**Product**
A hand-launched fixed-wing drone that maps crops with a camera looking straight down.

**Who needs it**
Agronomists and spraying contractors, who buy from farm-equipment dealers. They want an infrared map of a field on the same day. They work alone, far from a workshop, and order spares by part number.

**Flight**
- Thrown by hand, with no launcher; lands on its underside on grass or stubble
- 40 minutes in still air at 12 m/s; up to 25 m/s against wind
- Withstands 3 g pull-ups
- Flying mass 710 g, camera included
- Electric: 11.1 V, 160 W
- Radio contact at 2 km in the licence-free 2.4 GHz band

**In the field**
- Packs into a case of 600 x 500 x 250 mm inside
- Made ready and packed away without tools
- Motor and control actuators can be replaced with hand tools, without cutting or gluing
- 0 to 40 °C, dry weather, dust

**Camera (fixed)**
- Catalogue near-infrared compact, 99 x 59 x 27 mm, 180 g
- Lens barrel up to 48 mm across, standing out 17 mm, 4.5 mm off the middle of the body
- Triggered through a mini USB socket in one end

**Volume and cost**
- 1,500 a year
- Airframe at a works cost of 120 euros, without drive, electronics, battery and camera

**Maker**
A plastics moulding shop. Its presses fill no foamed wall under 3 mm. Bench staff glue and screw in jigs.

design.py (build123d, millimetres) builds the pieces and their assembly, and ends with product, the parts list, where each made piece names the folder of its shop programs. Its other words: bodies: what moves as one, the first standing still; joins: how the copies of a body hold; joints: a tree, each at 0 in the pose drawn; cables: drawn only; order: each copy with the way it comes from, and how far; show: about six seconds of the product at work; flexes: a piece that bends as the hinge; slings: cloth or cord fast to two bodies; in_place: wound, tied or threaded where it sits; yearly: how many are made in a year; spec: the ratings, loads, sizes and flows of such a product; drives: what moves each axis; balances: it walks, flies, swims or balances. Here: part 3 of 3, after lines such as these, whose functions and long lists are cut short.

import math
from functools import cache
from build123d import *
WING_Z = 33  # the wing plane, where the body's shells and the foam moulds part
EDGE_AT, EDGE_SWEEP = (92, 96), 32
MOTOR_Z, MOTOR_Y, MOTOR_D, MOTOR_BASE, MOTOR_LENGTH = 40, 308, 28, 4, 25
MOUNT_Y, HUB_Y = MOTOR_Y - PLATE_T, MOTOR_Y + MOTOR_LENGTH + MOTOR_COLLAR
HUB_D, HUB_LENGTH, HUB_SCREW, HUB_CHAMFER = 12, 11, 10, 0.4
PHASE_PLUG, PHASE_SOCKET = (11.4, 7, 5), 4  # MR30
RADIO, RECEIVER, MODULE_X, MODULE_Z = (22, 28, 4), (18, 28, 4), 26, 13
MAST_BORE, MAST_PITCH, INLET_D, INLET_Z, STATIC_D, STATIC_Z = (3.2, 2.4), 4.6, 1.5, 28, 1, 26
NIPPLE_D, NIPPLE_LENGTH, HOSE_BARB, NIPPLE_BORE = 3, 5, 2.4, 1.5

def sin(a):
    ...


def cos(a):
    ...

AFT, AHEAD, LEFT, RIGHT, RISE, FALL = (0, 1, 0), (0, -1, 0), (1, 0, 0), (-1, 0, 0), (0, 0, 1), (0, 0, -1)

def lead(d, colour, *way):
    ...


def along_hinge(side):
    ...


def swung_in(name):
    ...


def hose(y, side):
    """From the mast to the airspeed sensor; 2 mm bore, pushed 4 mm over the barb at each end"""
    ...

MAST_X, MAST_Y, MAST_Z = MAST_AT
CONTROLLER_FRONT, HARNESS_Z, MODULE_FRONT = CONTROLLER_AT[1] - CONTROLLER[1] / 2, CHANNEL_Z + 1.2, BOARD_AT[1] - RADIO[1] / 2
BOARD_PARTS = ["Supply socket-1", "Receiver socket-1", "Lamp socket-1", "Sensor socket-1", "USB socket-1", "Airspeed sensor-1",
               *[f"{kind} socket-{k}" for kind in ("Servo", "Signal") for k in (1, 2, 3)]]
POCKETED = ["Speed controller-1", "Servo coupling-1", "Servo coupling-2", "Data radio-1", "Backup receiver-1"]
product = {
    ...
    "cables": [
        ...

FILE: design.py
        # the backup receiver's two wire antennas, square to each other
        lead(0.6, "black", ((-30, MODULE_FRONT, MODULE_Z + 3), AHEAD), ((-24, 39, 16), LEFT), ((7, 39, 16), LEFT)),
        lead(0.6, "black", ((-33, MODULE_FRONT, MODULE_Z + 3), AHEAD), ((-38, 40, 23), RISE), ((-38, 40, 44), RISE)),
        hose(-MAST_PITCH, -1), hose(0, 1),  # total and static pressure
    ],
    "order": [
        {"put": ["Lower body-1"]},
        # The harness is laid in the open channel: the controller with its leads, and the servos' extension leads
        {"put": [*POCKETED, "GPS receiver-1"], "from": RISE, "travel": 30},
        {"put": ["Front socket tube-1", "Rear socket tube-1", "Motor mount-1", *[f"Wing clip-{k}" for k in (1, 2, 3, 4)]], "from": RISE, "travel": 30},
        {"group": "top", "steps": [
            {"put": ["Upper body-1"]},
            *[step for k, side, name in ((1, 1, "Left"), (2, -1, "Right")) for step in (
                {"group": f"frame {k}", "steps": [
                    {"put": [f"{name} servo frame-1"]},
                    {"put": [f"Bearing outer ring-{k}", f"Bearing inner ring-{k}"], "from": along_hinge(side), "travel": 10}]},
                {"put": [f"@frame {k}"], "from": FALL, "travel": 25})],
            {"put": ["Antenna-1"], "from": RISE, "travel": 25},
            {"group": "pitot", "steps": [{"put": ["Pitot mast-1"]}, {"put": ["Status lamp-1", "Hose nipple-1", "Hose nipple-2"], "from": FALL, "travel": 10}]},
            {"put": ["@pitot"], "from": RISE, "travel": 25}]},
        {"put": ["@top"], "from": RISE, "travel": 40},
        {"put": ["Motor cowl-1"], "from": RISE, "travel": 30},
        {"put": ["Belly skid-1"], "from": FALL, "travel": 25},
        {"put": ["Nose cap-1"], "from": AHEAD, "travel": 50},
        {"put": ["Left cheek guard-1"], "from": [sin(EDGE_SWEEP), -cos(EDGE_SWEEP), 0], "travel": 50},
        {"put": ["Right cheek guard-1"], "from": [-sin(EDGE_SWEEP), -cos(EDGE_SWEEP), 0], "travel": 50},
        # The body is now shut for good. Boards, servos and motor go in through its openings; for service the controller lifts over its step and slides into the battery bay
        {"put": ["Battery ribbon-1", "Camera ribbon-1"], "from": RISE, "travel": 55},
        {"group": "ground sensor", "steps": [
            {"put": ["Ground sensor board-1"]},
            {"put": ["Ribbon socket-1"], "from": RISE, "travel": 10},
            {"put": ["Flow sensor-1"], "from": FALL, "travel": 10},
            {"put": ["Sensor lens-1"], "from": FALL, "travel": 10}]},
        {"put": ["@ground sensor"], "from": RISE, "travel": 70},
        {"group": "autopilot", "steps": [{"put": ["Autopilot board-1"]}, {"put": BOARD_PARTS, "from": RISE, "travel": 20}]},
        {"put": ["@autopilot"], "from": RISE, "travel": 50},
        *[step for k, side, name in ((1, 1, "Left"), (2, -1, "Right")) for step in (
            {"group": f"servo {k}", "steps": [{"put": [f"Servo case-{k}", f"Servo output-{k}"]}]},
            {"put": [f"@servo {k}"], "from": FALL, "travel": 45},
            # The connector goes through its bearing and lines the servo up before the strap is drawn tight
            {"put": [f"Servo connector-{k}"], "from": along_hinge(side), "travel": 40},
            {"put": [f"Servo screw-{k}"], "from": along_hinge(side), "travel": 65},
            {"put": [f"Servo strap-{k}"], "from": FALL, "travel": 30},
            {"put": [f"Strap screw-{2 * k - 1}", f"Strap screw-{2 * k}"], "from": FALL, "travel": 40},
            {"put": [f"{name} servo cover-1"], "from": FALL, "travel": 30})],
        {"group": "motor", "steps": [
            {"put": ["Motor stator-1", "Motor rotor-1"]},
            {"put": ["Motor plate-1"], "from": AHEAD, "travel": 15},
            {"put": [f"Motor screw-{k}" for k in (1, 2, 3, 4)], "from": AHEAD, "travel": 15},
            {"put": ["Propeller hub-1"], "from": AFT, "travel": 20},
            {"put": ["Hub screw-1"], "from": FALL, "travel": 15},
            {"put": ["Hub screw-2"], "from": RISE, "travel": 15}]},
        {"put": ["@motor"], "path": [[0, 3, 0], [0, 0, -55]]},
        {"put": ["Plate screw-1", "Plate screw-2"], "from": AFT, "travel": 50},
        {"put": ["Motor plug-1"], "path": [[0, PHASE_SOCKET, 0], [0, 0, -25]]},
        swung_in("electronics"),
        *[step for k, side, name in ((1, 1, "Left"), (2, -1, "Right")) for step in (
            {"group": f"{name} wing", "steps": [
                {"put": [f"{name} wing-1"]},
                {"put": [f"Front strut-{k}", f"Rear strut-{k}"], "from": FALL, "travel": 20},
                {"group": f"{name} catches", "steps": [{"put": [f"{name} strut cover-1"]}, {"put": [f"Wing catch-{2 * k - 1}", f"Wing catch-{2 * k}"], "from": RISE, "travel": 10}]},
                {"put": [f"@{name} catches"], "from": FALL, "travel": 20},
                # The adhesive fills the notch at each strut's end, and ties the spar to it
                {"put": [f"Wing spar-{k}"], "from": FALL, "travel": 20},
                {"put": [f"{name} edge guard-1"], "from": [side * sin(EDGE_SWEEP), -cos(EDGE_SWEEP), 0], "travel": 25},
                {"group": f"{name} elevon", "steps": [
                    {"put": [f"{name} elevon-1"]},
                    {"put": [f"{name} root fitting-1"], "from": FALL, "travel": 15},
                    {"put": [f"Elevon rod-{k}"], "from": FALL, "travel": 15},
                    {"put": [f"Hinge strip-{k}"], "from": RISE, "travel": 10}]},
                {"put": [f"@{name} elevon"], "from": RISE, "travel": 25},
                {"put": [f"Hinge liner-{k}"], "from": FALL, "travel": 20}]},
            {"put": [f"@{name} wing"], "from": [side, 0, 0], "travel": 100})],

        {"group": "payload", "steps": [{"put": ["Camera-1"]}, {"put": ["Camera plug-1"], "from": RIGHT, "travel": 12}]},
        {"put": ["@payload"], "from": RISE, "travel": 70},
        swung_in("camera"),
        # The propeller goes on while the aircraft is still dead
        {"put": ["Propeller-1"], "from": AFT, "travel": 20},
        {"put": ["Rubber band-1"], "in_place": "wound"},  # both are stretched on
        {"put": ["Rubber band-2"], "in_place": "wound"},
        {"put": ["Battery-1"], "from": RISE, "travel": 55},
        # The plugs are mated in the hands above the hatch, which makes the aircraft live
        {"group": "plugs", "steps": [{"put": ["Power socket-1"]}, {"put": ["Supply fuse-1"], "from": RIGHT, "travel": 10}, {"put": ["Battery plug-1"], "from": LEFT, "travel": 10}]},
        {"put": ["@plugs"], "from": RISE, "travel": 30},
        swung_in("battery"),
    ],
    "show": [
        {"move": {"propeller": 720}, "seconds": 1, "steady": True},
        {"move": {"propeller": 1800, "left elevon": 22, "right elevon": 22}, "seconds": 1, "steady": True},
        {"move": {"propeller": 2880, "left elevon": 22, "right elevon": -22}, "seconds": 1, "steady": True},
        {"move": {"propeller": 3960, "left elevon": -22, "right elevon": 22}, "seconds": 1, "steady": True},
        {"move": {"propeller": 5040, "left elevon": -15, "right elevon": -15}, "seconds": 1, "steady": True},
        {"move": {"propeller": 4320, "left elevon": 0, "right elevon": 0}, "seconds": 1, "steady": True},
    ],
    # Loads: each wing's lift in a 3 g pull-up at its centre of pressure, each elevon at full throw and 25 m/s, static thrust
    "spec": {"size": [960, None, None], "grams": 710, "volts": 11.1, "watts": 160,
             "loads": [*[{"on": f"{name} wing-1", "newtons": 10, "way": RISE, "at": [side * 260, 260, WING_Z]} for name, side in (("Left", 1), ("Right", -1))],
                       *[{"joint": f"{name} elevon", "newton_metres": 0.13} for name in ("left", "right")],
                       {"on": "Propeller-1", "newtons": 6, "way": AHEAD, "at": [0, HUB_Y + HUB_LENGTH, MOTOR_Z]}],
             "flows": [{"of": "air", "bar": 0.004, "in": [MAST_X + dx, MAST_Y + y + dy, MAST_Z + z], "out": [MAST_X, MAST_Y + y, MAST_Z - NIPPLE_LENGTH + 0.5], "bore": bore}
                       for y, dx, dy, z, bore in ((-MAST_PITCH, 0, -2, INLET_Z, 1.2), (0, 2, 0, STATIC_Z, 0.8))]},
}
